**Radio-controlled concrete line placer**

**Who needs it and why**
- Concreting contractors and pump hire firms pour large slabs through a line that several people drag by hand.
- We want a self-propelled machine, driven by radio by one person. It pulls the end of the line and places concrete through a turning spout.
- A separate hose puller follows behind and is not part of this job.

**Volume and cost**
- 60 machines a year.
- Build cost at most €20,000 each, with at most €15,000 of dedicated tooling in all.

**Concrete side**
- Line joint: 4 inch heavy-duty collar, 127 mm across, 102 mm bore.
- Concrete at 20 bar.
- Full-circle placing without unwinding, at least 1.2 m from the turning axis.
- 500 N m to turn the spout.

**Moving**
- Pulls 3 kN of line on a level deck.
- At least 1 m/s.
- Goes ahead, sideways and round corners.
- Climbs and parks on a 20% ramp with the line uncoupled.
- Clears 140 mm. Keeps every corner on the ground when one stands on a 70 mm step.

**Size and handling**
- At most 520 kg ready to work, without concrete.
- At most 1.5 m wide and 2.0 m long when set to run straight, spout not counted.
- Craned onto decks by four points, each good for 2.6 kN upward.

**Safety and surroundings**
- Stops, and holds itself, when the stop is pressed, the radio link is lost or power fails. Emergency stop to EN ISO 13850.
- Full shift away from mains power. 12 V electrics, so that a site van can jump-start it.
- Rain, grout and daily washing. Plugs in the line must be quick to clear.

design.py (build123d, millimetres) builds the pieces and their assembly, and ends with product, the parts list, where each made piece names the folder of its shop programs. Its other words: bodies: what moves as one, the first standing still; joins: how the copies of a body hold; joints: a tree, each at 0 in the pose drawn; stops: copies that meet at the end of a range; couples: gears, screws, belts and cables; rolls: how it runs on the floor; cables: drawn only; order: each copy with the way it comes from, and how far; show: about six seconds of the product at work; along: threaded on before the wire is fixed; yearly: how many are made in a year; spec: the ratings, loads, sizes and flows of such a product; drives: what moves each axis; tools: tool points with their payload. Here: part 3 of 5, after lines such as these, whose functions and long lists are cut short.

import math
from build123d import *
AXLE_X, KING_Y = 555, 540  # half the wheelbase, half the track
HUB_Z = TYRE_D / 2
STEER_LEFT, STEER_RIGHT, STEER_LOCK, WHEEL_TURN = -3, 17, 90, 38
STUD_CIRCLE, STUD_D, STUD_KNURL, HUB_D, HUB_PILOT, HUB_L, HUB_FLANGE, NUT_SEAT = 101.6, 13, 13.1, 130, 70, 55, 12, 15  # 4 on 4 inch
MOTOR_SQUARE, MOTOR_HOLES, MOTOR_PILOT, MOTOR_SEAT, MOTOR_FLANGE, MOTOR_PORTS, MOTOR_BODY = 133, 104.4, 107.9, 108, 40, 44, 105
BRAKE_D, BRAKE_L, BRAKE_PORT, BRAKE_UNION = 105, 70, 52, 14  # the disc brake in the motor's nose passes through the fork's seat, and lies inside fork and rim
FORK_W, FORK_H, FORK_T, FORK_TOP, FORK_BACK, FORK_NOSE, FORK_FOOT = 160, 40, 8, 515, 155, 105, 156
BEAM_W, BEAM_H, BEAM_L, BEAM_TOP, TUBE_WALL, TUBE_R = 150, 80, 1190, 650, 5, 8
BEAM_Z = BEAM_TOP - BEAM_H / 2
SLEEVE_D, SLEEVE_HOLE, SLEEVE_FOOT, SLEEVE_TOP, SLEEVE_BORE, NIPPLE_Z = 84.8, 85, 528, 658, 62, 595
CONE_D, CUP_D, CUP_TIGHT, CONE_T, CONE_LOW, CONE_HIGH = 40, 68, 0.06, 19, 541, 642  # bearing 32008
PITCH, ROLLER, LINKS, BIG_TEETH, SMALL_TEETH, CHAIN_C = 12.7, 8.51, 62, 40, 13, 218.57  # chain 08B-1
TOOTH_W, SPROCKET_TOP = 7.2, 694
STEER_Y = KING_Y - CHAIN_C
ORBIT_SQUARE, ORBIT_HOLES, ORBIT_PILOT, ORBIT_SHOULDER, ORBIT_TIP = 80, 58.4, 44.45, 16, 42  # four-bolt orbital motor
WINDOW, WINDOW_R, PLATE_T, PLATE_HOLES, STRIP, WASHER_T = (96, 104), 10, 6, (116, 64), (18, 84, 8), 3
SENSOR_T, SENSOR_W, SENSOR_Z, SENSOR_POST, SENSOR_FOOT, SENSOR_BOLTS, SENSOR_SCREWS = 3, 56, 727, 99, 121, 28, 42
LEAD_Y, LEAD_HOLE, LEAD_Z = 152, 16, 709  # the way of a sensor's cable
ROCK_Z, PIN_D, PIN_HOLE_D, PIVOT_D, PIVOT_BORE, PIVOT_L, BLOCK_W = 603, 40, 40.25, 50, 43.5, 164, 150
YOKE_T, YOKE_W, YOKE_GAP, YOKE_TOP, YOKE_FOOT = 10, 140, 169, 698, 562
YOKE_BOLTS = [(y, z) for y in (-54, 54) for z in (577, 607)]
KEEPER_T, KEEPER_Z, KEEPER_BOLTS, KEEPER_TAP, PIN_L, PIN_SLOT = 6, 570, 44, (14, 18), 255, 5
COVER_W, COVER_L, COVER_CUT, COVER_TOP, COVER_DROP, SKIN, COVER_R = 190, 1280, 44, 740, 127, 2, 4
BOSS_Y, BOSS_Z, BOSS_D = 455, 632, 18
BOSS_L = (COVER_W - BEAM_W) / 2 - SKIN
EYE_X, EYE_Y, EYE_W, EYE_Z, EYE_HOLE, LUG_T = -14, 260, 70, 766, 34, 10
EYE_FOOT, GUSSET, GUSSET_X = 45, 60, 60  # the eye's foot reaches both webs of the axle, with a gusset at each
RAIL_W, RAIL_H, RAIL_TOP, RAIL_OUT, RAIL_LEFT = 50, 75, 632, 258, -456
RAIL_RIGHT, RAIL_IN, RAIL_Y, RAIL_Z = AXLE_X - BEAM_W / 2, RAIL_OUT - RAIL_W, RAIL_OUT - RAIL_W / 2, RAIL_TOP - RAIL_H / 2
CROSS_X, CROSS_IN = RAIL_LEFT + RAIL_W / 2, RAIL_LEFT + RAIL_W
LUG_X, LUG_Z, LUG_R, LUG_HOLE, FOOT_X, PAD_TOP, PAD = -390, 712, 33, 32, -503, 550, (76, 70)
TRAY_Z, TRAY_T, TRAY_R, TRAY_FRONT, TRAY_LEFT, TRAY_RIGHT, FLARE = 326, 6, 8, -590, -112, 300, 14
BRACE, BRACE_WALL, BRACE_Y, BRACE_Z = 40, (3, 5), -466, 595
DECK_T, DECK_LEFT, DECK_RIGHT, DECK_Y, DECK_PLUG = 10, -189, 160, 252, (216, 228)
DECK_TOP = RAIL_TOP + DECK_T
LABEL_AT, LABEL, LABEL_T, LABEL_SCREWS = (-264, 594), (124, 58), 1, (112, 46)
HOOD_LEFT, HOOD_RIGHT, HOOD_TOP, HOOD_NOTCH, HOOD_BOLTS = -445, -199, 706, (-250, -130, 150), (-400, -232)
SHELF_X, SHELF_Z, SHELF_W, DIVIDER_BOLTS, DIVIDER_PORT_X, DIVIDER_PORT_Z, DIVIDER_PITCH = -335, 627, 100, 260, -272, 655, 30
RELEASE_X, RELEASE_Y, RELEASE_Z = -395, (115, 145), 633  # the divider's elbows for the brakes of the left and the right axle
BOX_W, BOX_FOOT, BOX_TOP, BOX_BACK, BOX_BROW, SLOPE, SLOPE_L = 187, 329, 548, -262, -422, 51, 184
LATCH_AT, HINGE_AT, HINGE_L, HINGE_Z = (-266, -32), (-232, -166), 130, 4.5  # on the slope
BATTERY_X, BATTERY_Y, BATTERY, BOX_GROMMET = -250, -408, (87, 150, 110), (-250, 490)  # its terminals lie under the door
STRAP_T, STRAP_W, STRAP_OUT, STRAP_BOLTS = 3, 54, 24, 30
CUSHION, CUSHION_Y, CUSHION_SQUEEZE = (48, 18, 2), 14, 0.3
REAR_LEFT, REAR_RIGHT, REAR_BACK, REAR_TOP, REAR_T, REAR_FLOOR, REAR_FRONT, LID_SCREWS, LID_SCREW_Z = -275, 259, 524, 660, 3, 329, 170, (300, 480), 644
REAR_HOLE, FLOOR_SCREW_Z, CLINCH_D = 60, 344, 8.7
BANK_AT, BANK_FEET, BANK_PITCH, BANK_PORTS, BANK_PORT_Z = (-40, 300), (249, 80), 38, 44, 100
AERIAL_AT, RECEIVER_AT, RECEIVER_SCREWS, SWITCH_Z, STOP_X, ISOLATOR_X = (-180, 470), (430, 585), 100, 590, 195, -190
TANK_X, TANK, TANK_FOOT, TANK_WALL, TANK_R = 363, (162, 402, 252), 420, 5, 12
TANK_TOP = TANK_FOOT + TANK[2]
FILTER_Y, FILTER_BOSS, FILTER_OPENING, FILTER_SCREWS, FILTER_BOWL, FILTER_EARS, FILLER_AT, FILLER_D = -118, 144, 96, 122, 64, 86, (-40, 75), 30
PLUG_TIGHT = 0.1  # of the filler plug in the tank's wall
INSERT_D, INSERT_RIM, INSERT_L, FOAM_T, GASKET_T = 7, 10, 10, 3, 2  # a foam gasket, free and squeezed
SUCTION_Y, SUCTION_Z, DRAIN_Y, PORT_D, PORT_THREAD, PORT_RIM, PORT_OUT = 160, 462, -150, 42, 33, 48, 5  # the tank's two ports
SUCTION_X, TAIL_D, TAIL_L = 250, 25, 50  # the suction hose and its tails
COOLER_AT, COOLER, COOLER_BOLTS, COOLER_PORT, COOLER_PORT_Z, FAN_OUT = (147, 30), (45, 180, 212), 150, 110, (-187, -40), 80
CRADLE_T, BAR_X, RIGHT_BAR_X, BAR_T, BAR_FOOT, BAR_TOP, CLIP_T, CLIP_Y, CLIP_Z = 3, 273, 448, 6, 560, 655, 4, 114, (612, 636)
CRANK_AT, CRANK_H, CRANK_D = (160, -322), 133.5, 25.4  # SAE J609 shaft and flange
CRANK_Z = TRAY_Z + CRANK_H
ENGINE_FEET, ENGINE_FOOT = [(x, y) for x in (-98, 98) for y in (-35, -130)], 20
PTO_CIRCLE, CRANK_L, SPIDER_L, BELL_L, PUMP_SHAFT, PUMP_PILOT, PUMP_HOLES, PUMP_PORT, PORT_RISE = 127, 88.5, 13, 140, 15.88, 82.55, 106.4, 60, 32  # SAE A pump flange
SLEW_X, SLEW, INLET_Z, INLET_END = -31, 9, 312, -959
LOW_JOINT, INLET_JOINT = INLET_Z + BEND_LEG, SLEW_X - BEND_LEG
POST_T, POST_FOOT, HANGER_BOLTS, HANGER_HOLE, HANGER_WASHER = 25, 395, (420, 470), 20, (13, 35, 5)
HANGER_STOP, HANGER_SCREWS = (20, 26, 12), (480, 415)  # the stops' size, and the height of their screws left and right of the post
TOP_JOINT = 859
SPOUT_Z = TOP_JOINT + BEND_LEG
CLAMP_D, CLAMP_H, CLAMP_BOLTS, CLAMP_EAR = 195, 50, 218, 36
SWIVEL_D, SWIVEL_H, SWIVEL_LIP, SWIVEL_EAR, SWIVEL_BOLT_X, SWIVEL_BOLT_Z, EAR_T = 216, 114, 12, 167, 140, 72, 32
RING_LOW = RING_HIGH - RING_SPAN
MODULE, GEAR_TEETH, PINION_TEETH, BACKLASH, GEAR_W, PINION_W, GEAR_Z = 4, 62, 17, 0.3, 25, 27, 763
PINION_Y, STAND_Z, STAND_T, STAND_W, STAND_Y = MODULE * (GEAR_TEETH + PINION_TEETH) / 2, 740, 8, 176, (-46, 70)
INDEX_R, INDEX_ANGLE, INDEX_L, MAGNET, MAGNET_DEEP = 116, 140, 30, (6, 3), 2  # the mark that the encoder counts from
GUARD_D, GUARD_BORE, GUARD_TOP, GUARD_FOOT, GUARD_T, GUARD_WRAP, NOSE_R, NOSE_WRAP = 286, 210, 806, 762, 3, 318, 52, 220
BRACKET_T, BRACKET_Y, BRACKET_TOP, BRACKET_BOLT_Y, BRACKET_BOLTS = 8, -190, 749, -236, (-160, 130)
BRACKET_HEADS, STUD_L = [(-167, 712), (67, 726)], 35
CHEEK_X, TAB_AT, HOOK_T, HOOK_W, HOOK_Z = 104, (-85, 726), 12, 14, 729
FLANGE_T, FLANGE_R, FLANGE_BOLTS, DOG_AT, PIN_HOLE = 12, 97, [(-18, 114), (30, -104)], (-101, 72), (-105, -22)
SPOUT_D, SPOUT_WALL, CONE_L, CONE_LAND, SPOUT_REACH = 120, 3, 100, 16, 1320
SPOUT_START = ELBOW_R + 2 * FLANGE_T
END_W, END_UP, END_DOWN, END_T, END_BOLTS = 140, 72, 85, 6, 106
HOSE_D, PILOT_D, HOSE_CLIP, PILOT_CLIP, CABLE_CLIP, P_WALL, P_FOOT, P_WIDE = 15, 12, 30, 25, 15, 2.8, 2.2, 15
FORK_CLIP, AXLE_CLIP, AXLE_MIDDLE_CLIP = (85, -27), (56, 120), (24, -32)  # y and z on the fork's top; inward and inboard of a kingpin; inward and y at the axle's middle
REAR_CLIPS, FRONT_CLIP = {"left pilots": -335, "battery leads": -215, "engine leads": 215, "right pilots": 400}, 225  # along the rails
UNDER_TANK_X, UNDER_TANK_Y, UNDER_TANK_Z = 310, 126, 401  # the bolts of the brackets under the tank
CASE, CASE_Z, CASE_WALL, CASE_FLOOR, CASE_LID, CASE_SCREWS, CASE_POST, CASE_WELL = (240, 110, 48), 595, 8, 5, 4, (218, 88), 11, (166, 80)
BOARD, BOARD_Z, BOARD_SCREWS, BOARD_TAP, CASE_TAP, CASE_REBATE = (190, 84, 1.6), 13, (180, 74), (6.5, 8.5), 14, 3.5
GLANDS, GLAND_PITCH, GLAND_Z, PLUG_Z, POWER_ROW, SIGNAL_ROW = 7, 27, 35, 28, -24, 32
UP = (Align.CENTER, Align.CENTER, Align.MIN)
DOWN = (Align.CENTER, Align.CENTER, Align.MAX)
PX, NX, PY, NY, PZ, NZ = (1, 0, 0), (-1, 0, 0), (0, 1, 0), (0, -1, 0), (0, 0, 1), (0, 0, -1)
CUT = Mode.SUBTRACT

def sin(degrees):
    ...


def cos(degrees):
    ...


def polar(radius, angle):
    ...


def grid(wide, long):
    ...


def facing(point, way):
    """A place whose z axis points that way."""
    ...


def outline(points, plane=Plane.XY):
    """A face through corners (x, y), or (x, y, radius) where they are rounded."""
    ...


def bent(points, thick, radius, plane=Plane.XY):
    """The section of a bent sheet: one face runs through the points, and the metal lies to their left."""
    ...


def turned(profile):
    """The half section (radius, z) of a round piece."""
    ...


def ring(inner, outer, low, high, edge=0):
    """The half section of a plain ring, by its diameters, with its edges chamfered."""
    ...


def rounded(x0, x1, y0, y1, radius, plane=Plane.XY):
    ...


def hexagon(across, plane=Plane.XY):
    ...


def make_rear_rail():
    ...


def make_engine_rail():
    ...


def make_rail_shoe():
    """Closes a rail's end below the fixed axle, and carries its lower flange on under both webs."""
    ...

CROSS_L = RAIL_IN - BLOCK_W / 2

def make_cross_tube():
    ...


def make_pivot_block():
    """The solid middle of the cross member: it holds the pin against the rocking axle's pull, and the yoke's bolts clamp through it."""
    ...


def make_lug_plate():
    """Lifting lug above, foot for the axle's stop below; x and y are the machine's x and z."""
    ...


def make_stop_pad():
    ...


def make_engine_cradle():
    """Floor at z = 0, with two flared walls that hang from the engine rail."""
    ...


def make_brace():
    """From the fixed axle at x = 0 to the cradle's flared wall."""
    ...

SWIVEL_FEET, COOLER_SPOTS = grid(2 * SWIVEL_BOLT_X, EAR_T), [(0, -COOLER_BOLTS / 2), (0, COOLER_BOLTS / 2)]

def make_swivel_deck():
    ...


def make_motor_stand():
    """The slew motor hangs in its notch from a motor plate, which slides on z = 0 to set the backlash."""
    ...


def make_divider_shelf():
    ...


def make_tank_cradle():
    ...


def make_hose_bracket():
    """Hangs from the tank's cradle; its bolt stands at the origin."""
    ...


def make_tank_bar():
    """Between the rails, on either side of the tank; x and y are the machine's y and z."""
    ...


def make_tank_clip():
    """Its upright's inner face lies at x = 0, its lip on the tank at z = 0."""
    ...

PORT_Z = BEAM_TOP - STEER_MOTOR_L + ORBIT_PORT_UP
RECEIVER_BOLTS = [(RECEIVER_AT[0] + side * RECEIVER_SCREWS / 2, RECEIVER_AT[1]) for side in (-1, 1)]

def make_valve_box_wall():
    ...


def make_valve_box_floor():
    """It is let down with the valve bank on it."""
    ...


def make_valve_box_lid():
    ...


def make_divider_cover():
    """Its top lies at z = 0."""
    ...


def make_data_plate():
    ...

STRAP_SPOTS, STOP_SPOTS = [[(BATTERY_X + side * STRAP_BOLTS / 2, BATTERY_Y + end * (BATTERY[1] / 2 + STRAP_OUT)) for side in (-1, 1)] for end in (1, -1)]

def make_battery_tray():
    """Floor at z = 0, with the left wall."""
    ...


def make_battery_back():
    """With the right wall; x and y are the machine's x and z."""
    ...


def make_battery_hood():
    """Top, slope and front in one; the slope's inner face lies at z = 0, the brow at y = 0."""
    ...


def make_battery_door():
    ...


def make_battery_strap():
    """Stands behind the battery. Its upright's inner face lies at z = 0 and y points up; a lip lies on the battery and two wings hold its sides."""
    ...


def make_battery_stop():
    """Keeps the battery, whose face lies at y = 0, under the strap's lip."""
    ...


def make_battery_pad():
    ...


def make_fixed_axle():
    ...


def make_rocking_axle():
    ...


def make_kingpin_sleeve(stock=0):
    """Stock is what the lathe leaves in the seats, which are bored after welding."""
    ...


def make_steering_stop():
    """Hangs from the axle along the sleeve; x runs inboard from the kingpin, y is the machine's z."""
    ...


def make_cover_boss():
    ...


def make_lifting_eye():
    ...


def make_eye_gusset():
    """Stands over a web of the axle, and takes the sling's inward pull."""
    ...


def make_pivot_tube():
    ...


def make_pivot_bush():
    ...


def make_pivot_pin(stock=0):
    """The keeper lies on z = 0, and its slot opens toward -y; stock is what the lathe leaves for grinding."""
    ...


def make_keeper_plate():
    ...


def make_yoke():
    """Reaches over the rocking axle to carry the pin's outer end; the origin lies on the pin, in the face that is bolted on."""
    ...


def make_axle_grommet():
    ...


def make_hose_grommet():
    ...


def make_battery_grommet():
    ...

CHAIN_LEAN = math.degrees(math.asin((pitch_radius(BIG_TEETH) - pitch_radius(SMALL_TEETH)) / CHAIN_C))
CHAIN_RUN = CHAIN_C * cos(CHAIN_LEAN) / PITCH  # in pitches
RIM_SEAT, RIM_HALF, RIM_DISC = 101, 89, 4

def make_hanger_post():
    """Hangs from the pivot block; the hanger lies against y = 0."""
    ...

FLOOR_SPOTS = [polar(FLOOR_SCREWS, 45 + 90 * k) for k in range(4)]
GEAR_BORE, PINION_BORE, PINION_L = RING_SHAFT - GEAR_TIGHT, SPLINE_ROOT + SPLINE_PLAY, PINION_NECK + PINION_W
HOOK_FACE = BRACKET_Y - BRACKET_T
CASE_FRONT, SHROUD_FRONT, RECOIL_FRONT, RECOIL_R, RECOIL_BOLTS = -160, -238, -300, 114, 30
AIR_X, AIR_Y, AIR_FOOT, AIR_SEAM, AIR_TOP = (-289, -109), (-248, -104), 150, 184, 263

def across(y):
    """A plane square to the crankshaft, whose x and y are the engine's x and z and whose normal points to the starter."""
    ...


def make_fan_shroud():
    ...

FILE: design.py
def make_carburettor():
    x0 = AIR_X[0] + 42
    with BuildPart() as carburettor:
        extrude(rounded(x0, x0 + 36, -228, -176, 6, Plane.XY.offset(62)), 46)
        with Locations((x0 + 19, -202, 22)):
            Cylinder(18, 42, align=UP)  # float bowl
        for z in (74, 94):
            extrude(rounded(x0 + 6, x0 + 52, -252, -241, 3, Plane.XY.offset(z)), 9)  # choke and fuel levers
            extrude(rounded(x0 + 8, x0 + 20, -245, -220, 2, Plane.XY.offset(z)), 5)
        extrude(rounded(x0 + 20, x0 + 36, -222, -212, 2, Plane.XY.offset(100)), 12)
        with Locations(facing((x0 + 25, -217, 110), PX)):
            Cylinder(5, 185, align=UP)  # fuel line
    return carburettor.part


def make_muffler():
    with BuildPart() as muffler:
        extrude(rounded(-296, -116, -100, 56, 22, Plane.XY.offset(160)), 92)
        extrude(rounded(-296, -116, -100, 56, 22, Plane.XY.offset(252)), 24, taper=35)
        fillet(muffler.edges().group_by(Axis.Z)[-1], 10)
        extrude(rounded(-264, -144, -52, 24, 30, Plane.XY.offset(276)), -3, taper=45, mode=CUT)
        with Locations((-200, -94, 262)), GridLocations(11.5, 0, 10, 1):
            Box(6, 12, 16, mode=CUT)
        with Locations((-291, -22, 262)), GridLocations(0, 13, 1, 8):
            Box(12, 6, 16, mode=CUT)
        with Locations(facing((-290, 0, 222), NX)):
            Cylinder(22, 28, align=UP)
        with Locations(facing((-318, 0, 222), NX)):
            Hole(15, 20)  # outlet
    return muffler.part


SWITCH_BOX = [(146, 24, 5), (188, 24, 5), (193, 184, 6), (146, 184, 8)]


def make_switch_box():
    with BuildPart() as box:
        extrude(outline(SWITCH_BOX, across(-178)), 68)
        extrude(rounded(125, 150, 30, 55, 2, across(-180)), 40)  # its bracket
        add(make_fan_shroud(), mode=CUT)
        extrude(rounded(153, 184, 34, 174, 3, across(-244)), 2, mode=CUT)
        for y in (-232, -216, -200):
            extrude(rounded(140, 149, 60, 172, 1, across(y)), 5, mode=CUT)
    return box.part


def make_switch_panel():
    with BuildPart() as panel:
        extrude(rounded(153, 184, 34, 174, 3, across(-244)), 1.5)
        with Locations(facing((168.5, -245, 85), NY)):
            Cylinder(13, 7, align=UP)
            Box(3, 20, 22, align=UP)  # key
    return panel.part


def make_regulator():
    with BuildPart() as regulator:
        extrude(rounded(158, 194, -110, 0, 3, Plane.XY.offset(128)), 34)
        with Locations(*[(176, -110, z) for z in (136, 144, 152)]):
            Box(40, 30, 4, mode=CUT)
    return regulator.part


# ---------------------------------------------------------------- hydraulics


def make_bell_housing():
    with BuildPart() as bell:
        revolve(turned([(44, 0), (PTO_CIRCLE / 2 + 12, 0), (PTO_CIRCLE / 2 + 12, 10), (50, 10), (50, BELL_L - 16), (PUMP_PILOT / 2, BELL_L - 16), (PUMP_PILOT / 2, BELL_L - 20), (44, BELL_L - 24)]))
        with BuildSketch(Plane.XY.offset(BELL_L - 16)):
            Circle(50)
            SlotOverall(PUMP_HOLES + 26, 36)
            Circle(PUMP_PILOT / 2, mode=CUT)
        extrude(amount=16)
        with PolarLocations(PTO_CIRCLE / 2, 4, start_angle=45):
            Hole(4.5, 10)
        with Locations((0, 0, BELL_L)), GridLocations(PUMP_HOLES, 0, 2, 1):
            Hole(5, 16)  # M10
    return bell.part


def coupling_hub(bore, key):
    """Half of a jaw coupling; its jaws stand on z = 0."""
    with BuildPart() as hub:
        Cylinder(27.5, 30, align=DOWN)
        for angle in (-22.5, 157.5):
            revolve(outline([(14, 0), (27.5, 0), (27.5, 12), (14, 12)], Plane((0, 0, 0), x_dir=(*polar(1, angle), 0), z_dir=(*polar(1, angle - 90), 0))), revolution_arc=45)
        Hole(bore / 2)
        Box(bore / 2 + 3, key, 30, align=(Align.MIN, Align.CENTER, Align.MAX), mode=CUT)
        with Locations(facing((-27.5, 0, -15), NX)):
            Hole(3, 25)  # M6
    return hub.part


def make_engine_coupling():
    return coupling_hub(CRANK_D, 6.35)


def make_pump_coupling():
    return coupling_hub(PUMP_SHAFT, 4)


def make_coupling_spider():
    with BuildPart() as spider:
        revolve(ring(18, 27.9, 0, SPIDER_L))
        for angle in range(0, 360, 90):
            revolve(outline([(13, 0), (27.5, 0), (27.5, SPIDER_L), (13, SPIDER_L)], Plane((0, 0, 0), x_dir=(*polar(1, angle + 22.5), 0), z_dir=(*polar(1, angle - 67.5), 0))), revolution_arc=45)
    return spider.part


def hose_tail():
    """A swivel elbow about the origin, whose beaded tail points along z."""
    r = TAIL_D / 2
    with BuildPart() as tail:
        Sphere(r + 4)
        revolve(turned([(0, 0), (r + 2.5, 0), (r + 2.5, 16), (r, 16), (r, TAIL_L - 7), (r + 1, TAIL_L - 5), (r - 0.5, TAIL_L), (0, TAIL_L)]))
    return tail.part


def make_pump_body():
    """Its face lies at z = 0, the ports on x."""
    with BuildPart() as pump:
        with BuildSketch():
            Circle(47)
            SlotOverall(PUMP_HOLES + 24, 34)
        extrude(amount=12)
        Cylinder(PUMP_PILOT / 2, 6, align=DOWN)
        extrude(rounded(-40, 40, -72, 42, 22, Plane.XY.offset(12)), 84)
        for way, size in ((PX, 36), (NX, 27)):
            extrude(hexagon(size, Plane((40 * way[0], -PORT_RISE, PUMP_PORT), x_dir=PY, z_dir=way)), 18)
        with Locations(facing((SUCTION_X - CRANK_AT[0], -PORT_RISE, PUMP_PORT), NX)):
            Cylinder(14, SUCTION_X - CRANK_AT[0] - 50, align=UP)
        with Locations((SUCTION_X - CRANK_AT[0], -PORT_RISE, PUMP_PORT)):
            add(hose_tail())
        with GridLocations(PUMP_HOLES, 0, 2, 1):
            Hole(5.5, 12)
        Hole(8, 60)
    return pump.part


def make_pump_shaft():
    with BuildPart() as shaft:
        revolve(turned([(0, -38), (PUMP_SHAFT / 2, -38), (PUMP_SHAFT / 2, 59.9), (0, 59.9)]))
        with Locations((0, PUMP_SHAFT / 2, -26)):
            Box(4, 4, 20)  # its key
    return shaft.part


TANK_BOSS, TANK_PORTS = 8, [facing((-TANK[0] / 2, SUCTION_Y, SUCTION_Z - TANK_FOOT), NX), facing((0, DRAIN_Y, 0), NZ)]  # the oil returns at the other end from the suction port
LID_HOLES, FILTER_BOLTS = [polar(FILTER_SCREWS / 2, 60 * k) for k in range(6)], [(0, -FILTER_EARS / 2), (0, FILTER_EARS / 2)]


def tank_body(wall):
    """The tank's outside, or the room inside a wall."""
    x, y, z = TANK
    with BuildPart() as body:
        with Locations((0, 0, z / 2)):
            Box(x - 2 * wall, y - 2 * wall, z - 2 * wall)
        fillet(body.edges(), TANK_R - wall)
    return body.part

def make_oil_tank():
    with BuildPart() as tank:
        add(tank_body(0))
        add(tank_body(TANK_WALL), mode=CUT)
        with Locations((0, FILTER_Y, TANK[2])):
            Hole(FILTER_OPENING / 2, 10)
            with Locations(*LID_HOLES):
                Hole(INSERT_D / 2, 10)
        with Locations((*FILLER_AT, TANK[2])):
            Hole((FILLER_D - PLUG_TIGHT) / 2, 10)
        with Locations(*TANK_PORTS):
            Hole(PORT_D / 2, 10)
    return tank.part


def make_tank_gasket():
    with BuildPart() as gasket:
        revolve(ring(FILTER_OPENING, FILTER_BOSS - 4, 0, FOAM_T))
        with Locations(*LID_HOLES):
            Hole(INSERT_RIM / 2 + 0.25)
    return gasket.part


def make_tank_lid():
    with BuildPart() as lid:
        revolve(ring(FILTER_BOWL + 1, FILTER_BOSS, 0, TANK_BOSS))
        with Locations(*LID_HOLES):
            Hole(2.75)
        with Locations(*FILTER_BOLTS):
            Hole(3)  # M6
    return lid.part


def make_insert():
    """Closed below; the lid is drawn down on its flange, which limits the gasket's squeeze."""
    with BuildPart() as insert:
        Cylinder(INSERT_D / 2, INSERT_L, align=DOWN)
        Cylinder(INSERT_RIM / 2, GASKET_T, align=UP)
        with Locations((0, 0, GASKET_T)):
            Hole(2.5, INSERT_L)  # M5
    return insert.part


def make_filter_head():
    """Its flange lies on z = 0; the bowl hangs in the tank and the inlet elbow points to -x."""
    with BuildPart() as head:
        revolve(turned([(0, -150), (FILTER_BOWL / 2 - 2, -150, 8), (FILTER_BOWL / 2, 0), (38, 0), (38, 6), (33, 8), (33, 28), (39, 32), (39, 38), (0, 38)]))
        with BuildSketch():
            SlotOverall(FILTER_EARS + 18, 22, rotation=90)
        extrude(amount=6)
        with Locations(facing((40, 0, 21), NX)):
            Cylinder(16, 88, align=UP)
            Cylinder(11, 100, align=UP)
        extrude(hexagon(27, Plane((-52, 0, 21), x_dir=PY, z_dir=NX)), 26)
        with Locations((-90, 0, 21)):
            Sphere(14)
        with Locations(facing((-70, 0, 21), NX), facing((-90, 0, 21), (-cos(35), 0, -sin(35)))):
            Cylinder(12, 20, align=UP)
        with Locations(*[(x, y, 6) for x, y in FILTER_BOLTS]):
            Hole(3.3, 6)
            Cylinder(7.5, 40, align=UP, mode=CUT)
    return head.part


def make_filter_cap():
    with BuildPart() as cap:
        revolve(turned([(0, 0), (33, 0), (33, 9, 3), (26, 10), (24, 20, 3), (0, 20)]))
        with Locations((0, 0, 20)), PolarLocations(0, 2, start_angle=25, angular_range=180):
            Box(70, 7, 14, mode=CUT)
    return cap.part


def make_breather():
    """Filler plug with a dipstick's ring on top; its bead snaps under the tank's wall."""
    with BuildPart() as breather:
        revolve(turned([(0, -90), (3, -90), (3, -20), (FILLER_D / 2 - 2, -18), (FILLER_D / 2, -12), (FILLER_D / 2 + 0.4, -TANK_WALL - 1), (FILLER_D / 2, -TANK_WALL), (FILLER_D / 2, 0), (19, 0), (19, 3), (9, 5), (9, 14), (23, 17), (23, 23, 3), (0, 25)]))
        with Locations((0, 0, 36)):
            Torus(27, 3)
        with Locations((0, 0, 29)):
            Cylinder(3, 14)
        with Locations(facing((0, 0, 36), PX)):
            Cylinder(2.5, 27, align=UP)
    return breather.part


def make_tank_port():
    with BuildPart() as port:
        revolve(turned([(PORT_THREAD / 2, -10), (PORT_D / 2 - 1, -10), (PORT_D / 2, -8), (PORT_D / 2, 0), (PORT_RIM / 2, 0), (PORT_RIM / 2, PORT_OUT), (PORT_THREAD / 2, PORT_OUT)]))
    return port.part


def make_drain_plug():
    with BuildPart() as plug:
        Cylinder(PORT_THREAD / 2, 14, align=DOWN)
        Cylinder(20, 5, align=UP)
        extrude(hexagon(17, Plane.XY.offset(5)), -9, mode=CUT)
    return plug.part


def make_strainer():
    """It seats on its port at z = 0; its tail points to -x."""
    out = TANK_X - TANK[0] / 2 - PORT_OUT - SUCTION_X
    with BuildPart() as strainer:
        revolve(turned([(0, -100), (15, -100), (15, -14), (PORT_THREAD / 2, -14), (PORT_THREAD / 2, 0), (14, 0), (14, out), (0, out)]))
        extrude(hexagon(41), 9)
        with Locations(facing((0, 0, out), NX)):
            add(hose_tail())
    return strainer.part


def make_oil_cooler():
    """Hangs from the deck at z = 0, with its fan toward +x; the oil enters low at +y and leaves high at -y."""
    thick, wide, high = COOLER
    with BuildPart() as cooler:
        Box(*COOLER, align=DOWN)
        with Locations((-thick / 2, 0, -high / 2)), GridLocations(0, 12, 1, 14):
            Box(8, 6, high - 60, mode=CUT)  # air ways
        with Locations(facing((thick / 2, 0, -high / 2), PX)):
            Cylinder(wide / 2 - 3, 35, align=UP)
            Cylinder(42, FAN_OUT - thick / 2, align=UP)
        with BuildSketch(Plane((thick / 2 + 35, 0, -high / 2), z_dir=PX)):
            for r in range(75, 47, -9):
                Circle(r + 5)
                Circle(r, mode=CUT)
        extrude(amount=-4, mode=CUT)  # finger guard
        for side, z in zip((1, -1), COOLER_PORT_Z):
            extrude(hexagon(27, Plane((0, side * wide / 2, z), x_dir=PX, z_dir=(0, side, 0))), COOLER_PORT - wide / 2)
        with Locations(*COOLER_SPOTS):
            Hole(4, 14)  # M8
    return cooler.part


def make_flow_divider():
    """Ten unions on its +x face: two from the valve bank, eight to the wheel motors, which it joins as a pair in series on each side of the machine.
    The two sides share the oil freely, as through a differential, until the solenoid switches the divider in.
    Ahead of the counterbalance valves, a shuttle leads the higher of the two travel pressures to four elbows on its -x face, which release the wheels' brakes."""
    with BuildPart() as divider:
        Box(80, 10 * DIVIDER_PITCH + 20, 50, align=UP)
        for k in range(10):
            extrude(hexagon(22, Plane((40, (k - 4.5) * DIVIDER_PITCH, DIVIDER_PORT_Z - SHELF_Z), x_dir=PZ, z_dir=PX)), DIVIDER_PORT_X - SHELF_X - 40)
        for y in (-90, 0, 90):
            extrude(hexagon(27, Plane((0, y, 50))), 16)  # counterbalance and divider cartridges
        extrude(hexagon(19, Plane((0, -DIVIDER_PITCH * 1.5, 50))), 10)  # shuttle
        for y in [side * y for y in RELEASE_Y for side in (-1, 1)]:
            with Locations(facing((-40, y, DIVIDER_PORT_Z - SHELF_Z), NX)):
                Cylinder(BRAKE_UNION / 2 - 1, SHELF_X - 40 - RELEASE_X, align=UP)
            extrude(hexagon(BRAKE_UNION, Plane((RELEASE_X - SHELF_X, y, RELEASE_Z - SHELF_Z))), DIVIDER_PORT_Z - RELEASE_Z + BRAKE_UNION / 2)  # release elbows, G1/8
        with Locations(facing((0, 5 * DIVIDER_PITCH + 10, 25), PY)):
            Cylinder(18, 38, align=UP)  # solenoid
        with GridLocations(0, DIVIDER_BOLTS, 1, 2):
            Hole(4, 16)  # M8
    return divider.part


BANK_INLET = 135


def make_valve_bank():
    """Six sections between an inlet and an end plate: lever caps toward -y, actuators and plugs toward +y."""
    with BuildPart() as bank:
        extrude(rounded(-152, 152, -56, 56, 12), 72)
        for k in range(6):
            x = (k - 2.5) * BANK_PITCH
            extrude(rounded(x - 17, x + 17, -105, -55, 5, Plane.XY.offset(14)), 42)
            extrude(rounded(x - 18, x + 18, 55, 215, 3, Plane.XY.offset(8)), 60)
            extrude(rounded(x - 17, x + 17, 75, 165, 8, Plane.XY.offset(68)), 88)
            extrude(rounded(x - 14, x + 14, 175, 210, 3, Plane.XY.offset(68)), 84)
            with Locations((x, -82, 56)):
                Cone(15, 7, 42, align=UP)
            for side in (-1, 1):
                extrude(hexagon(22, Plane((x, side * BANK_PORTS / 2, 72))), BANK_PORT_Z - 72)
        for side in (-1, 1):
            extrude(hexagon(27, Plane((BANK_INLET, side * BANK_PORTS / 2, 72))), BANK_PORT_Z - 72)
        with Locations(facing((BANK_INLET, -55, 36), NY)):
            Cylinder(18, 65, align=UP)  # unloading valve and bypass compensator
        with Locations(facing((BANK_INLET, 55, 36), PY)):
            Cylinder(11, 55, align=UP)  # relief valve
        with Locations(*grid(*BANK_FEET)):
            Hole(4, 18)  # M8
    return bank.part


def clip_loop(d):
    """From a P-clip's bolt to the middle of its loop: sideways, and out from the face that it lies on."""
    return d / 2 + P_WALL + 8.5, d / 2 + P_WALL


def make_p_clip(d):
    """The loop lies toward +x, and the hoses run along y; band and lining are drawn as one."""
    reach, r = clip_loop(d)
    with BuildPart() as clip:
        with BuildSketch(Plane.XZ):
            add(outline([(-P_WIDE / 2, 0), (reach, 0), (reach, P_FOOT), (-P_WIDE / 2, P_FOOT)]))
            with Locations((reach, r)):
                Circle(r)
                Circle(d / 2, mode=CUT)
        extrude(amount=P_WIDE / 2, both=True)
        Hole(3.2)
    return clip.part


# ---------------------------------------------------------------- controls


TERMINALS, TERMINAL_Z, TERMINAL_TAP, FUSE_FOOT, FUSE_STUD = [(-32, 62), (32, 62)], BATTERY[2] - 3, 13, 5, (32, 26)  # plus, minus


def make_battery():
    with BuildPart() as battery:
        Box(*BATTERY, align=UP)
        fillet(battery.edges(), 4)
        with Locations(*[(x, y, TERMINAL_Z) for x, y in TERMINALS]):
            Box(24, 28, 18, mode=CUT)
            Box(12, 12, 9, align=DOWN)
            Hole(3, TERMINAL_TAP)  # M6
    return battery.part


def make_terminal_fuse():
    """Its bar is bolted on the plus terminal, at the origin, and reaches over the battery."""
    out, high = FUSE_STUD
    with BuildPart() as fuse:
        Box(12, 12, FUSE_FOOT, align=UP)
        extrude(rounded(-8, 8, -out - 11, 8, 2, Plane.XY.offset(FUSE_FOOT)), -1.5)
        with Locations((0, -out, FUSE_FOOT)):
            Box(20, 22, 14, align=UP)
            Cylinder(4, high - FUSE_FOOT, align=UP)
        Hole(3.3)
    return fuse.part


def make_terminal_cap():
    """Covers the bolt of the plus terminal, which lies ahead of the fuse."""
    flats, head, rim = FLANGED[6]
    with BuildPart() as cap:
        revolve(turned([(rim / 2 + 0.2, 0), (9.5, 0), (9.5, head + 2, 2), (0, head + 2), (0, 2.5), (rim / 2 + 0.2, 2.5)]))
        extrude(hexagon(flats - 0.1), head, mode=CUT)
    return cap.part


GLAND_X = [(k - (GLANDS - 1) / 2) * GLAND_PITCH for k in range(GLANDS)]


def case_room(plane, wider=0):
    """The controller housing's pocket, between its four corner posts."""
    (x, y), (u, v) = [[size / 2 - inset + wider for size in CASE[:2]] for inset in (CASE_WALL, 2 * CASE_POST - 2)]
    nook, post = 6.5 + wider, 4 - wider
    half = [(u, -y, nook), (u, -v, post), (x, -v, nook), (x, v, nook), (u, v, post), (u, y, nook)]
    return outline(half + [(-a, -b, r) for a, b, r in half], plane)


def case_well(plane):
    """The room under the board."""
    return rounded(-CASE_WELL[0] / 2, CASE_WELL[0] / 2, -CASE_WELL[1] / 2, CASE_WELL[1] / 2, 9, plane)


def case_plan():
    return rounded(-CASE[0] / 2, CASE[0] / 2, -CASE[1] / 2, CASE[1] / 2, CASE_POST)


def make_controller_housing():
    with BuildPart() as housing:
        extrude(case_plan(), CASE[2])
        extrude(case_room(Plane.XY.offset(BOARD_Z)), CASE[2], mode=CUT)
        extrude(case_well(Plane.XY.offset(CASE_FLOOR)), CASE[2], mode=CUT)
        extrude(case_room(Plane.XY.offset(CASE[2]), CASE_REBATE), -GASKET_T, mode=CUT)  # for the gasket
        with Locations(*[(x, y, BOARD_Z) for x, y in grid(*BOARD_SCREWS)]):
            Hole(1.5, BOARD_TAP[0])  # M3
            Hole(1.25, BOARD_TAP[1])
        with Locations(*grid(*CASE_SCREWS)):
            Hole(2.5)
            with Locations((0, 0, 0), (0, 0, CASE[2])):
                Hole(3, CASE_TAP)  # M6
        with Locations(*[facing((x, -CASE[1] / 2, GLAND_Z), NY) for x in GLAND_X]):
            Hole(8, CASE_WALL + 1)  # M16 x 1.5
    return housing.part


def make_controller_gasket():
    with BuildPart() as gasket:
        extrude(case_room(Plane.XY, CASE_REBATE), FOAM_T)
        extrude(case_room(Plane.XY), FOAM_T, mode=CUT)
    return gasket.part


def make_controller_lid():
    with BuildPart() as lid:
        extrude(case_plan(), CASE_LID)
        with Locations(*grid(*CASE_SCREWS)):
            Hole(3.3)
    return lid.part


def make_controller_board():
    with BuildPart() as board:
        Box(*BOARD, align=UP)
        with Locations(*grid(*BOARD_SCREWS)):
            Hole(1.6)
    return board.part


def make_gland():
    with BuildPart() as gland:
        revolve(turned([(0, -8), (8, -8), (8, 3.5), (7.6, 3.5), (7.6, 5.5), (10.6, 5.5), (10.6, 20), (7.6, 25), (0, 25)]))
        extrude(hexagon(19), 3.5)
        Hole(5)
    return gland.part


def make_receiver():
    """Its back lies on z = 0, its plugs point to -y."""
    with BuildPart() as receiver:
        extrude(rounded(-60, 60, -42, 42, 8), 42)
        with Locations(*[facing((x, -42, 22), NY) for x in (-25, 25)]):
            Cylinder(8, 18, align=UP)
        with GridLocations(RECEIVER_SCREWS, 0, 2, 1):
            Hole(3, 12)  # M6
    return receiver.part


def make_panel_nut(thread, outer):
    with BuildPart() as nut:
        extrude(hexagon(outer), -5)
        Hole(thread / 2)
    return nut.part


def make_aerial():
    with BuildPart() as aerial:
        revolve(turned([(0, -14), (6, -14), (6, 0), (10, 0), (9, 3), (2, 5), (1.5, 24), (0, 24)]))
    return aerial.part


def make_stop_body():
    with BuildPart() as body:
        revolve(turned([(0, -47), (10.5, -47), (10.5, -14), (11, -14), (11, 0), (30, 0), (30, 1), (14.75, 1), (14.75, 11, 1), (9.15, 11), (9.15, 4), (0, 4)]))
    return body.part


def make_stop_head():
    with BuildPart() as head:
        revolve(turned([(0, 9), (9.1, 9), (9.1, 20), (20, 20, 1.5), (20, 39, 9), (0, 39)]))
    return head.part


def make_isolator():
    with BuildPart() as isolator:
        revolve(turned([(0, -45), (10.5, -45), (10.5, -14), (11, -14), (11, 0), (22, 0), (22, 10, 3), (0, 10)]))
        with Locations((0, 0, 10)):
            Box(44, 10, 18, align=UP)
    return isolator.part


def hinge_leaf(knuckles, band, low):
    """One leaf of the door's hinge, about the x axis: its knuckles, and its plate from band[0] to band[1]."""
    step = HINGE_L / 5
    with BuildPart() as leaf:
        extrude(outline([(band[0], low), (band[1], low), (band[1], low + 1.5), (band[0], low + 1.5)], Plane.YZ), HINGE_L / 2, both=True)
        with Locations(*[facing(((k - 2) * step, 0, 0), PX) for k in range(5) if k not in knuckles]):
            Cylinder(3.2, step + 0.4, mode=CUT)
        with Locations(*[facing(((k - 2) * step, 0, 0), PX) for k in knuckles]):
            Cylinder(2.45, step - 0.4)
    return leaf.part


def make_hinge_fixed_leaf():
    with BuildPart() as leaf:
        add(hinge_leaf((0, 2, 4), (-15, 0), SKIN - HINGE_Z))
        with Locations(facing((0, 0, 0), PX)):
            Cylinder(1.2, HINGE_L - 1)
    return leaf.part


def make_hinge_door_leaf():
    with BuildPart() as leaf:
        add(hinge_leaf((1, 3), (0, 15), 2 * SKIN - HINGE_Z))
        with Locations(facing((0, 0, 0), PX)):
            Cylinder(1.25, HINGE_L + 1, mode=CUT)
    return leaf.part


def make_latch_barrel():
    with BuildPart() as barrel:
        revolve(turned([(6.55, -12), (9.5, -12), (9.5, 0), (17, 0), (15, 4), (6.55, 4)]))
    return barrel.part


def make_latch_plug():
    with BuildPart() as plug:
        revolve(turned([(0, -12.1), (6.5, -12.1), (6.5, 4.1), (11, 4.1), (11, 7), (0, 7)]))
        with Locations((0, 0, 7)):
            Box(28, 5, 11, align=UP)  # wing
        with Locations((0, 0, -12.1)):
            Box(7, 7, 4, align=DOWN)
    return plug.part


def make_latch_cam():
    """Cranked, so that its tip bears behind the hood."""
    with BuildPart() as cam:
        extrude(bent([(-9, -14.1), (18, -14.1), (18, -2 * SKIN - 2), (28, -2 * SKIN - 2)], 2, 1, Plane.YZ), 7, both=True)
        Box(7, 7, 40, mode=CUT)
    return cam.part


# ---------------------------------------------------------------- fasteners

HEX = {6: (10, 4, 5.2, 7), 8: (13, 5.3, 6.8, 9.2), 10: (16, 6.4, 8.4, 11.4), 12: (18, 7.5, 10.8, 14.4), 16: (24, 10, 14.8, 19.6)}  # across flats, head, nut, locking nut
FLANGED = {5: (8, 5.4, 11.8), 6: (10, 6.6, 14.2), 8: (13, 8.1, 18)}  # DIN 6921: across flats, head, flange


def shank(d, long):
    return turned([(0, -long), (0.4 * d, -long), (d / 2, 0.1 * d - long), (d / 2, 0), (0, 0)])


def make_hex_bolt(d, long):
    flats, head = HEX[d][:2]
    with BuildPart() as bolt:
        extrude(hexagon(flats), head)
        revolve(turned([(0, 0), (flats, 0), (flats, head - 0.29 * flats), (flats / 2, head), (0, head)]), mode=Mode.INTERSECT)
        revolve(shank(d, long))
    return bolt.part


def make_flange_bolt(d, long):
    flats, head, rim = FLANGED[d]
    with BuildPart() as bolt:
        revolve(turned([(0, 0), (rim / 2, 0), (rim / 2, 1.1), (flats / 2 - 0.5, 2.3), (0, 2.3)]))
        extrude(hexagon(flats), head)
        revolve(shank(d, long))
    return bolt.part


def make_cap_screw(d, long):
    head, socket = {3: (5.5, 2.5), 4: (7, 3), 5: (8.5, 4), 6: (10, 5), 12: (18, 10)}[d]
    with BuildPart() as screw:
        Cylinder(head / 2, d, align=UP)
        extrude(hexagon(socket, Plane.XY.offset(d)), -0.55 * d, mode=CUT)
        revolve(shank(d, long))
    return screw.part


def make_button_screw(d, long):
    with BuildPart() as screw:
        revolve(turned([(0, 0), (0.95 * d, 0), (0.95 * d, 0.1 * d), (0.42 * d, 0.55 * d), (0, 0.55 * d)]))
        extrude(hexagon({4: 2.5, 5: 3}[d], Plane.XY.offset(0.55 * d)), -0.32 * d, mode=CUT)
        revolve(shank(d, long))
    return screw.part


def make_nut(d, locking=False):
    flats, _, high, tall = HEX[d]
    with BuildPart() as nut:
        extrude(hexagon(flats), high)
        if locking:
            revolve(turned([(0, high), (0.47 * flats, high), (0.4 * flats, tall), (0, tall)]))
        Hole(d / 2)
    return nut.part


def make_clinch_nut():
    with BuildPart() as nut:
        revolve(turned([(3, -0.9), (CLINCH_D / 2, -0.9), (CLINCH_D / 2, 0), (5.5, 0), (5.5, 4), (3, 4)]))
    return nut.part


def make_set_screw(d, long):
    with BuildPart() as screw:
        revolve(shank(d, long))
        extrude(hexagon(d / 2), -0.6 * d, mode=CUT)
    return screw.part


# ---------------------------------------------------------------- where the pieces stand

ON_EDGE, OVER = Rot(90, 0, 0), Rot(180, 0, 0)
CORNERS = [(-1, -1), (-1, 1), (1, -1), (1, 1)]  # left near, left far, right near, right far
STEER = [STEER_LEFT if sx < 0 else STEER_RIGHT for sx, _ in CORNERS]
POSTS = [Pos(sx * AXLE_X, sy * KING_Y) * Rot(0, 0, 90 + sy * 90) for sx, sy in CORNERS]  # y points inboard
FORKS = [post * Rot(0, 0, angle) for post, angle in zip(POSTS, STEER)]
WHEELS = [fork * Pos(0, 0, HUB_Z) * ON_EDGE for fork in FORKS]
KINGPINS = [post * Rot(0, 0, 180 - CHAIN_LEAN) for post in POSTS]
PLATES = [post * Pos(0, CHAIN_C, BEAM_TOP) for post in POSTS]
STEER_MOTORS = [plate * Rot(0, 0, 90 if sy < 0 else 90 - sx * 90) for plate, (sx, sy) in zip(PLATES, CORNERS)]
STEER_SHAFTS = [plate * Rot(0, 0, 180 - CHAIN_LEAN - (math.ceil(CHAIN_RUN) - CHAIN_RUN) * 360 / SMALL_TEETH) for plate in PLATES]
KING_BEARINGS = [post * seat for post in POSTS for seat in (Pos(0, 0, CONE_LOW + CONE_T) * OVER, Pos(0, 0, CONE_HIGH - CONE_T))]
BOSSES = [facing((sx * AXLE_X + side * BEAM_W / 2, sy * BOSS_Y, BOSS_Z), (side, 0, 0)) for sx, sy in CORNERS for side in (-1, 1)]
HUBS = [wheel * Rot(0, 0, WHEEL_TURN) for wheel in WHEELS]
STUDS = [hub * Pos(*polar(STUD_CIRCLE / 2, 90 * k)) for hub in HUBS for k in range(4)]
PIVOT_X = RAIL_LEFT - YOKE_T - YOKE_GAP / 2
HANGER = facing((CROSS_IN, 0, 0), PX)
HOOD = Pos(0, BOX_BROW, BOX_TOP) * Rot(SLOPE, 0, 0) * Pos(0, 0, -SKIN)
HINGE, LATCH = HOOD * Pos(*HINGE_AT, HINGE_Z), HOOD * Pos(*LATCH_AT, 2 * SKIN)
DATA_PLATE = facing((LABEL_AT[0], -RAIL_OUT, LABEL_AT[1]), NY)
SWIVEL = Pos(SLEW_X, 0, 0)
ROTOR, SLEW_MOTOR = SWIVEL * Pos(0, 0, RING_LOW) * Rot(0, 0, 90), SWIVEL * Pos(0, PINION_Y, STAND_Z)
COUPLINGS = [SWIVEL * Pos(0, 0, LOW_JOINT), SWIVEL * Pos(0, 0, TOP_JOINT) * Rot(0, 0, SLEW), facing((INLET_JOINT, 0, INLET_Z), PX)]
GUARD_FLOOR, SLEW_GEAR = SWIVEL * Pos(0, 0, DECK_TOP + SWIVEL_H), ROTOR * Pos(0, 0, GEAR_Z - RING_LOW)
INDEX = GUARD_FLOOR * Pos(*polar(INDEX_R, INDEX_ANGLE))
HANGER_SEATS = [facing((CROSS_X, -YOKE_T / 2, z), NY) for z in HANGER_BOLTS]
HANGER_STOPS = [facing((CROSS_X + side * RAIL_W / 2, (YOKE_T + HANGER_STOP[0]) / 2, z), (side, 0, 0)) for side, z in zip((-1, 1), HANGER_SCREWS)]  # where the screws meet the post
SPOUT = SWIVEL * Rot(0, 0, SLEW) * Pos(0, 0, SPOUT_Z)
FLANGES, SPOUT_END = SPOUT * Pos(0, SPOUT_START) * ON_EDGE, SPOUT * Pos(0, SPOUT_REACH + END_T)
ENGINE = Pos(*CRANK_AT, CRANK_Z)
CRANK, RECOIL = ENGINE * facing((0, 0, 0), PY), ENGINE * facing((0, SHROUD_FRONT, 0), NY)
JAWS = [CRANK * Pos(0, 0, CRANK_L), CRANK * Pos(0, 0, CRANK_L + SPIDER_L) * Rot(0, 0, 90) * OVER]
TANK_LID = Pos(TANK_X, FILTER_Y, TANK_TOP)
SUCTION, DRAIN = [Pos(TANK_X, 0, TANK_FOOT) * port for port in TANK_PORTS]
OIL_COOLER = Pos(*COOLER_AT, RAIL_TOP)
CELL = Pos(BATTERY_X, BATTERY_Y, BOX_FOOT) * Rot(0, 0, 180)
PLUS, MINUS = [CELL * Pos(x, y, TERMINAL_Z) for x, y in TERMINALS]
FILTER = TANK_LID * Pos(0, 0, GASKET_T + TANK_BOSS)
CONTROLLER = Pos(0, REAR_BACK - REAR_T, CASE_Z) * ON_EDGE
STOP, ISOLATOR, AERIAL = facing((STOP_X, REAR_BACK, SWITCH_Z), PY), facing((ISOLATOR_X, REAR_BACK, SWITCH_Z), PY), Pos(*AERIAL_AT, REAR_TOP)


def over(places, spots, z, turn=Location()):
    return [place * Pos(x, y, z) * turn for place in places for x, y in spots]


def at(*place):
    return [Pos(*place)]


def clip_at(point, face, toward):
    """A P-clip's bolt on a face that looks one way, with its loop toward another."""
    return Plane(point, x_dir=toward, z_dir=face).location


def under_rail(x, side, toward):
    return clip_at((x, side * RAIL_Y, RAIL_TOP - RAIL_H), NZ, toward)


FORK_CLIPS = [fork * clip_at((-sx * sy * FORK_W / 2, FORK_CLIP[0], FORK_TOP + FORK_CLIP[1]), (-sx * sy, 0, 0), PZ) for fork, (sx, sy) in zip(FORKS, CORNERS)]
AXLE_CLIPS = [clip_at((sx * (AXLE_X - AXLE_CLIP[0]), sy * (KING_Y - AXLE_CLIP[1]), BEAM_TOP - BEAM_H), NZ, (-sx, 0, 0)) for sx, sy in CORNERS]
FRAME_CLIPS = [*[clip_at((CROSS_X, side * (RAIL_IN - CROSS_L / 2), RAIL_TOP - RAIL_H), NZ, (0, -side, 0)) for side in (-1, 1)],
               *[clip_at((UNDER_TANK_X, side * UNDER_TANK_Y, UNDER_TANK_Z), (0, -side, 0), NZ) for side in (-1, 1)]]
HOSE_CLIPS = FORK_CLIPS + AXLE_CLIPS + FRAME_CLIPS
PILOT_CLIPS = [*[clip_at((sx * (AXLE_X - AXLE_MIDDLE_CLIP[0]), AXLE_MIDDLE_CLIP[1], BEAM_TOP - BEAM_H), NZ, (sx, 0, 0)) for sx in (-1, 1)],
               under_rail(REAR_CLIPS["left pilots"], 1, NY), under_rail(REAR_CLIPS["right pilots"], 1, PY)]
CABLE_CLIPS = [under_rail(REAR_CLIPS["battery leads"], 1, NX), under_rail(REAR_CLIPS["engine leads"], 1, PX), under_rail(FRONT_CLIP, -1, PX)]
SWIVEL_BOLTS, CLAMP_SPOTS = [(-SWIVEL_BOLT_X, 0), (SWIVEL_BOLT_X, 0)], [(-CLAMP_BOLTS / 2, 0), (CLAMP_BOLTS / 2, 0)]
SPLIT_PLANE, CLAMP_PLANES = [SWIVEL * Pos(0, 0, DECK_TOP + SWIVEL_BOLT_Z) * ON_EDGE], [coupling * ON_EDGE for coupling in COUPLINGS]
TABS = [SWIVEL * facing((side * CHEEK_X, *TAB_AT), (side, 0, 0)) for side in (-1, 1)]
ORBIT_SPOTS = grid(ORBIT_HOLES, ORBIT_HOLES)
BOX_SIDES = [facing((x, y, 0), way) for x, way in ((REAR_LEFT, NX), (REAR_RIGHT, PX)) for y in LID_SCREWS]
LID_SEATS, FLOOR_SEATS = [[Pos(0, 0, z) * side for side in BOX_SIDES] for z in (LID_SCREW_Z, FLOOR_SCREW_Z)]
LEADS = [*[post * Pos(0, LEAD_Y, BEAM_TOP) for post in POSTS], *[post * Pos(0, LEAD_Y, BEAM_TOP - BEAM_H) * OVER for post in POSTS[1::2]]]

# Each size of fastener: what it holds, and where it sits
SEATS = {
    "Thread lock bolt M8x16": {
        "motor sprockets": over(PLATES, [(0, 0)], SPROCKET_TOP + WASHER_T - BEAM_TOP),
        "guard bracket": over(at(0, BRACKET_BOLT_Y), [(x, 0) for x in BRACKET_BOLTS], DECK_TOP + BRACKET_T),
        "bracket heads": [facing((x, HOOK_FACE, z), NY) for x, z in BRACKET_HEADS]},
    "Thread lock bolt M8x25": {
        "bell housing": over([CRANK], [polar(PTO_CIRCLE / 2, 45 + 90 * k) for k in range(4)], 10),
        "pinion": over([SLEW_MOTOR], [(0, 0)], ORBIT_SHOULDER + PINION_L + WASHER_T)},
    "Thread lock bolt M10x20": {"steering motors": over(PLATES, ORBIT_SPOTS, PLATE_T), "slew motor": over([SLEW_MOTOR], ORBIT_SPOTS, PLATE_T)},
    "Thread lock bolt M10x25": {"pump": over([CRANK], [(-PUMP_HOLES / 2, 0), (PUMP_HOLES / 2, 0)], BELL_L + 12)},
    "Thread lock bolt M10x60": {"yoke": over([HANGER], YOKE_BOLTS, 0)},
    "Thread lock bolt M12x35": {"hanger": over(HANGER_SEATS, [(0, 0)], HANGER_WASHER[2])},
    "Bolt M8x25": {"deflector": over([SPOUT_END * ON_EDGE], grid(END_BOLTS, END_BOLTS), END_T)},
    "Bolt M10x40": {"engine": over(at(*CRANK_AT), ENGINE_FEET, TRAY_Z - TRAY_T, OVER)},
    "Bolt M12x45": {"spout": over([FLANGES], FLANGE_BOLTS, 2 * FLANGE_T), "dog": over([FLANGES], [DOG_AT], 2 * FLANGE_T)},
    "Bolt M12x65": {"wheel motors": over(WHEELS, grid(MOTOR_HOLES, MOTOR_HOLES), -FORK_BACK - MOTOR_FLANGE, OVER)},
    "Bolt M16x90": {"swivel halves": over(SPLIT_PLANE, SWIVEL_BOLTS, -EAR_T, OVER), "couplings": over(CLAMP_PLANES, CLAMP_SPOTS, -CLAMP_EAR, OVER)},
    "Flange bolt M5x10": {
        "sensor brackets": over(POSTS, [(-SENSOR_BOLTS / 2, SENSOR_FOOT), (SENSOR_BOLTS / 2, SENSOR_FOOT)], BEAM_TOP + SENSOR_T),
        "divider cover": over(at(0, 0), [(x, side * RAIL_Y) for x in HOOD_BOLTS for side in (-1, 1)], RAIL_TOP + SKIN)},
    "Flange bolt M6x12": {
        "tank clip": [facing((BAR_X - CLIP_T, CLIP_Y, z), NX) for z in CLIP_Z],
        "battery strap": over(at(0, 0), STRAP_SPOTS, BOX_FOOT - SKIN, OVER),
        "battery stop": over(at(0, 0), STOP_SPOTS, BOX_FOOT - SKIN, OVER),
        "fork clips": over(FORK_CLIPS, [(0, 0)], P_FOOT),
        "axle clips": over(AXLE_CLIPS + PILOT_CLIPS[:2], [(0, 0)], P_FOOT),
        "frame clips": over(FRAME_CLIPS + PILOT_CLIPS[2:] + CABLE_CLIPS, [(0, 0)], P_FOOT),
        "terminals": [PLUS * Pos(0, 0, FUSE_FOOT), MINUS],
        "controller": over([CONTROLLER], grid(*CASE_SCREWS), -REAR_T, OVER),
        "receiver": [facing((REAR_LEFT, y, z), NX) for y, z in RECEIVER_BOLTS],
        "valve box lid": over(LID_SEATS, [(0, 0)], SKIN),
        "valve box floor": FLOOR_SEATS},
    "Flange bolt M6x16": {"filter": over([FILTER], FILTER_BOLTS, 6), "controller lid": over([CONTROLLER], grid(*CASE_SCREWS), CASE[2] + CASE_LID)},
    "Flange bolt M6x20": {"guard hook": [facing((SLEW_X, HOOK_FACE - HOOK_W, HOOK_Z), NY)]},
    "Flange bolt M8x16": {
        "axle covers": over(BOSSES, [(0, 0)], BOSS_L + SKIN),
        "keeper": over([HANGER], [(-KEEPER_BOLTS / 2, KEEPER_Z), (KEEPER_BOLTS / 2, KEEPER_Z)], KEEPER_T),
        "valve bank": over(at(*BANK_AT), grid(*BANK_FEET), REAR_FLOOR - REAR_T, OVER),
        "divider": over(at(SHELF_X, 0), [(0, -DIVIDER_BOLTS / 2), (0, DIVIDER_BOLTS / 2)], SHELF_Z - PLATE_T, OVER)},
    "Flange bolt M8x20": {
        "motor plates": over(PLATES, grid(*PLATE_HOLES), PLATE_T),
        "slew plate": over([SLEW_MOTOR], grid(*PLATE_HOLES), PLATE_T),
        "cooler": over([OIL_COOLER], COOLER_SPOTS, DECK_T)},
    "Thread lock screw M3x6": {"board": over([CONTROLLER], grid(*BOARD_SCREWS), BOARD_Z + BOARD[2])},
    "Thread lock screw M4x10": {"sensors": over(POSTS, [(-SENSOR_SCREWS / 2, 0), (SENSOR_SCREWS / 2, 0)], SENSOR_Z + SENSOR_T)},

    "Thread lock screw M5x16": {"tank lid": over([FILTER], LID_HOLES, 0)},
    "Thread lock screw M12x30": {"swivel": over([SWIVEL], SWIVEL_FEET, RAIL_TOP, OVER)},
    "Thread lock button screw M4x6": {"data plate": over([DATA_PLATE], grid(*LABEL_SCREWS), LABEL_T)},
    "Thread lock button screw M5x10": {"guard floor": over([GUARD_FLOOR], FLOOR_SPOTS, GUARD_T)},
    "Thread lock set screw M8x35": {"guard tabs": over(TABS, [(0, 0)], STUD_L), "hanger stops": over(HANGER_STOPS, [(0, 0)], STUD_L)},
    "Thread lock set screw M6x10": {"jaw hubs": [jaw * facing((-bore / 2 - 10, 0, -15), NX) for jaw, bore in zip(JAWS, (CRANK_D, PUMP_SHAFT))]},
    "Clinch nut M6": {"wall": over(LID_SEATS, [(0, 0)], -REAR_T, OVER), "floor": over(FLOOR_SEATS, [(0, 0)], -2 * REAR_T, OVER),
                      "strap": over(at(0, 0), STRAP_SPOTS, BOX_FOOT + STRAP_T), "stop": over(at(0, 0), STOP_SPOTS, BOX_FOOT + STRAP_T)},
    "Lock nut M8": {"deflector": over([SPOUT_END * ON_EDGE], grid(END_BOLTS, END_BOLTS), -END_T, OVER), "guard tabs": over(TABS, [(0, 0)], 2 * BRACKET_T)},
    "Lock nut M10": {"engine": over(at(*CRANK_AT), ENGINE_FEET, TRAY_Z + ENGINE_FOOT)},
    "Lock nut M12": {
        "wheel motors": over(WHEELS, grid(MOTOR_HOLES, MOTOR_HOLES), FORK_T - FORK_BACK),
        "wheels": over(STUDS, [(0, 0)], RIM_DISC),
        "spout": over([FLANGES], FLANGE_BOLTS, 0, OVER),
        "dog": over([FLANGES], [DOG_AT], 0, OVER)},
    "Lock nut M16": {"swivel halves": over(SPLIT_PLANE, SWIVEL_BOLTS, EAR_T)},
    "Nut M16": {"couplings": over(CLAMP_PLANES, CLAMP_SPOTS, CLAMP_EAR)},  # they come off at each wash
}


def each(piece, places):
    return [place * piece for place in places]


def seats(size):
    return [place for places in SEATS[size].values() for place in places]


if __name__ == "__main__":
    assembly = Compound(children=[
        Pos(0, -RAIL_Y, RAIL_Z) * make_engine_rail(),  # Engine rail-1
        Pos(0, RAIL_Y, RAIL_Z) * make_rear_rail(),  # Rear rail-1
        *each(make_rail_shoe(), [Pos(RAIL_RIGHT, side * RAIL_Y, BEAM_TOP - BEAM_H) for side in (-1, 1)]),  # Rail shoe
        *each(make_cross_tube(), [Pos(CROSS_X, side * (RAIL_IN - CROSS_L / 2), RAIL_Z) for side in (-1, 1)]),  # Cross tube
        Pos(CROSS_X, 0, RAIL_Z) * make_pivot_block(),  # Pivot block-1
        Pos(CROSS_X, YOKE_T / 2) * make_hanger_post(),  # Hanger post-1
        *each(make_lug_plate(), [Pos(0, y) * ON_EDGE for y in (-RAIL_OUT, RAIL_OUT + LUG_T)]),  # Lug plate
        *each(make_stop_pad(), [Pos(FOOT_X + PAD[0] / 2, side * (RAIL_OUT + LUG_T - PAD[1] / 2), PAD_TOP) for side in (-1, 1)]),  # Stop pad
        Pos(0, 0, TRAY_Z) * make_engine_cradle(),  # Engine cradle-1
        Pos(RAIL_RIGHT, BRACE_Y, BRACE_Z) * make_brace(),  # Brace-1
        Pos(0, 0, RAIL_TOP) * make_swivel_deck(),  # Swivel deck-1
        SLEW_MOTOR * make_motor_stand(),  # Motor stand-1
        Pos(SHELF_X, 0, SHELF_Z) * make_divider_shelf(),  # Divider shelf-1
        Pos(TANK_X, 0, TANK_FOOT) * make_tank_cradle(),  # Tank cradle-1
        *each(make_hose_bracket(), [Pos(UNDER_TANK_X, y, UNDER_TANK_Z) * ON_EDGE for y in (-UNDER_TANK_Y, UNDER_TANK_Y + PLATE_T)]),  # Hose bracket
        *each(make_tank_bar(), [facing((x, 0, 0), PX) for x in (BAR_X, RIGHT_BAR_X)]),  # Tank bar
        Pos(BAR_X, CLIP_Y, TANK_TOP) * make_tank_clip(),  # Tank clip-1
        Location() * make_valve_box_wall(),  # Valve box wall-1
        Pos(0, 0, REAR_FLOOR) * make_valve_box_floor(),  # Valve box floor-1
        Pos(0, 0, REAR_TOP) * make_valve_box_lid(),  # Valve box lid-1
        *each(make_hose_grommet(), [facing((REAR_LEFT, STEER_Y, PORT_Z), NX), facing((REAR_RIGHT, STEER_Y, PORT_Z), PX)]),  # Hose grommet
        Pos(0, 0, HOOD_TOP) * make_divider_cover(),  # Divider cover-1
        DATA_PLATE * make_data_plate(),  # Data plate-1
        Pos(0, 0, BOX_FOOT) * make_battery_tray(),  # Battery tray-1
        Pos(0, BOX_BACK + SKIN) * ON_EDGE * make_battery_back(),  # Battery back-1
        HOOD * make_battery_hood(),  # Battery hood-1
        HOOD * Pos(0, 0, SKIN) * make_battery_door(),  # Battery door-1
        HINGE * make_hinge_fixed_leaf(),  # Hinge fixed leaf-1
        HINGE * make_hinge_door_leaf(),  # Hinge door leaf-1
        LATCH * make_latch_barrel(),  # Latch barrel-1
        LATCH * Pos(0, 0, -SKIN) * make_panel_nut(19, 22),  # Latch nut-1
        LATCH * make_latch_plug(),  # Latch plug-1
        LATCH * make_latch_cam(),  # Latch cam-1
        facing((BOX_GROMMET[0], BOX_BACK + SKIN, BOX_GROMMET[1]), PY) * make_battery_grommet(),  # Battery grommet-1
        CELL * make_battery(),  # Battery-1
        PLUS * make_terminal_fuse(),  # Battery fuse-1
        PLUS * Pos(0, 0, FUSE_FOOT) * make_terminal_cap(),  # Terminal cap-1
        CELL * Pos(0, -BATTERY[1] / 2) * ON_EDGE * make_battery_strap(),  # Battery strap-1
        CELL * Pos(0, CUSHION_Y - BATTERY[1] / 2, BATTERY[2] - CUSHION_SQUEEZE) * make_battery_pad(),  # Battery pad-1
        Pos(BATTERY_X, BATTERY_Y - BATTERY[1] / 2, BOX_FOOT) * make_battery_stop(),  # Battery stop-1

        Pos(AXLE_X, 0, BEAM_Z) * make_fixed_axle(),  # Fixed axle-1
        Pos(-AXLE_X, 0, BEAM_Z) * make_rocking_axle(),  # Rocking axle-1
        *each(make_kingpin_sleeve(), [post * Pos(0, 0, SLEEVE_FOOT) for post in POSTS]),  # Kingpin sleeve
        *each(make_steering_stop(), [post * facing((0, 0, 0), PX) for post in POSTS]),  # Steering stop
        *each(make_axle_grommet(), LEADS),  # Axle grommet
        *each(make_cover_boss(), BOSSES),  # Cover boss
        *each(make_lifting_eye(), [Pos(AXLE_X + EYE_X, side * EYE_Y, EYE_Z) * ON_EDGE for side in (-1, 1)]),  # Lifting eye
        *each(make_eye_gusset(), [Pos(AXLE_X + x, side * (EYE_Y - LUG_T / 2), BEAM_TOP) * Rot(0, 0, -side * 90) * ON_EDGE for side in (-1, 1) for x in (-GUSSET_X, GUSSET_X)]),  # Eye gusset
        facing((PIVOT_X - PIVOT_L / 2, 0, ROCK_Z), PX) * make_pivot_tube(),  # Pivot tube-1
        *each(make_pivot_bush(), [facing((PIVOT_X + side * PIVOT_L / 2, 0, ROCK_Z), (side, 0, 0)) for side in (-1, 1)]),  # Pivot bush
        HANGER * Pos(0, ROCK_Z) * make_pivot_pin(),  # Pivot pin-1
        HANGER * Pos(0, KEEPER_Z) * make_keeper_plate(),  # Keeper plate-1
        Pos(RAIL_LEFT, 0, ROCK_Z) * make_yoke(),  # Yoke-1
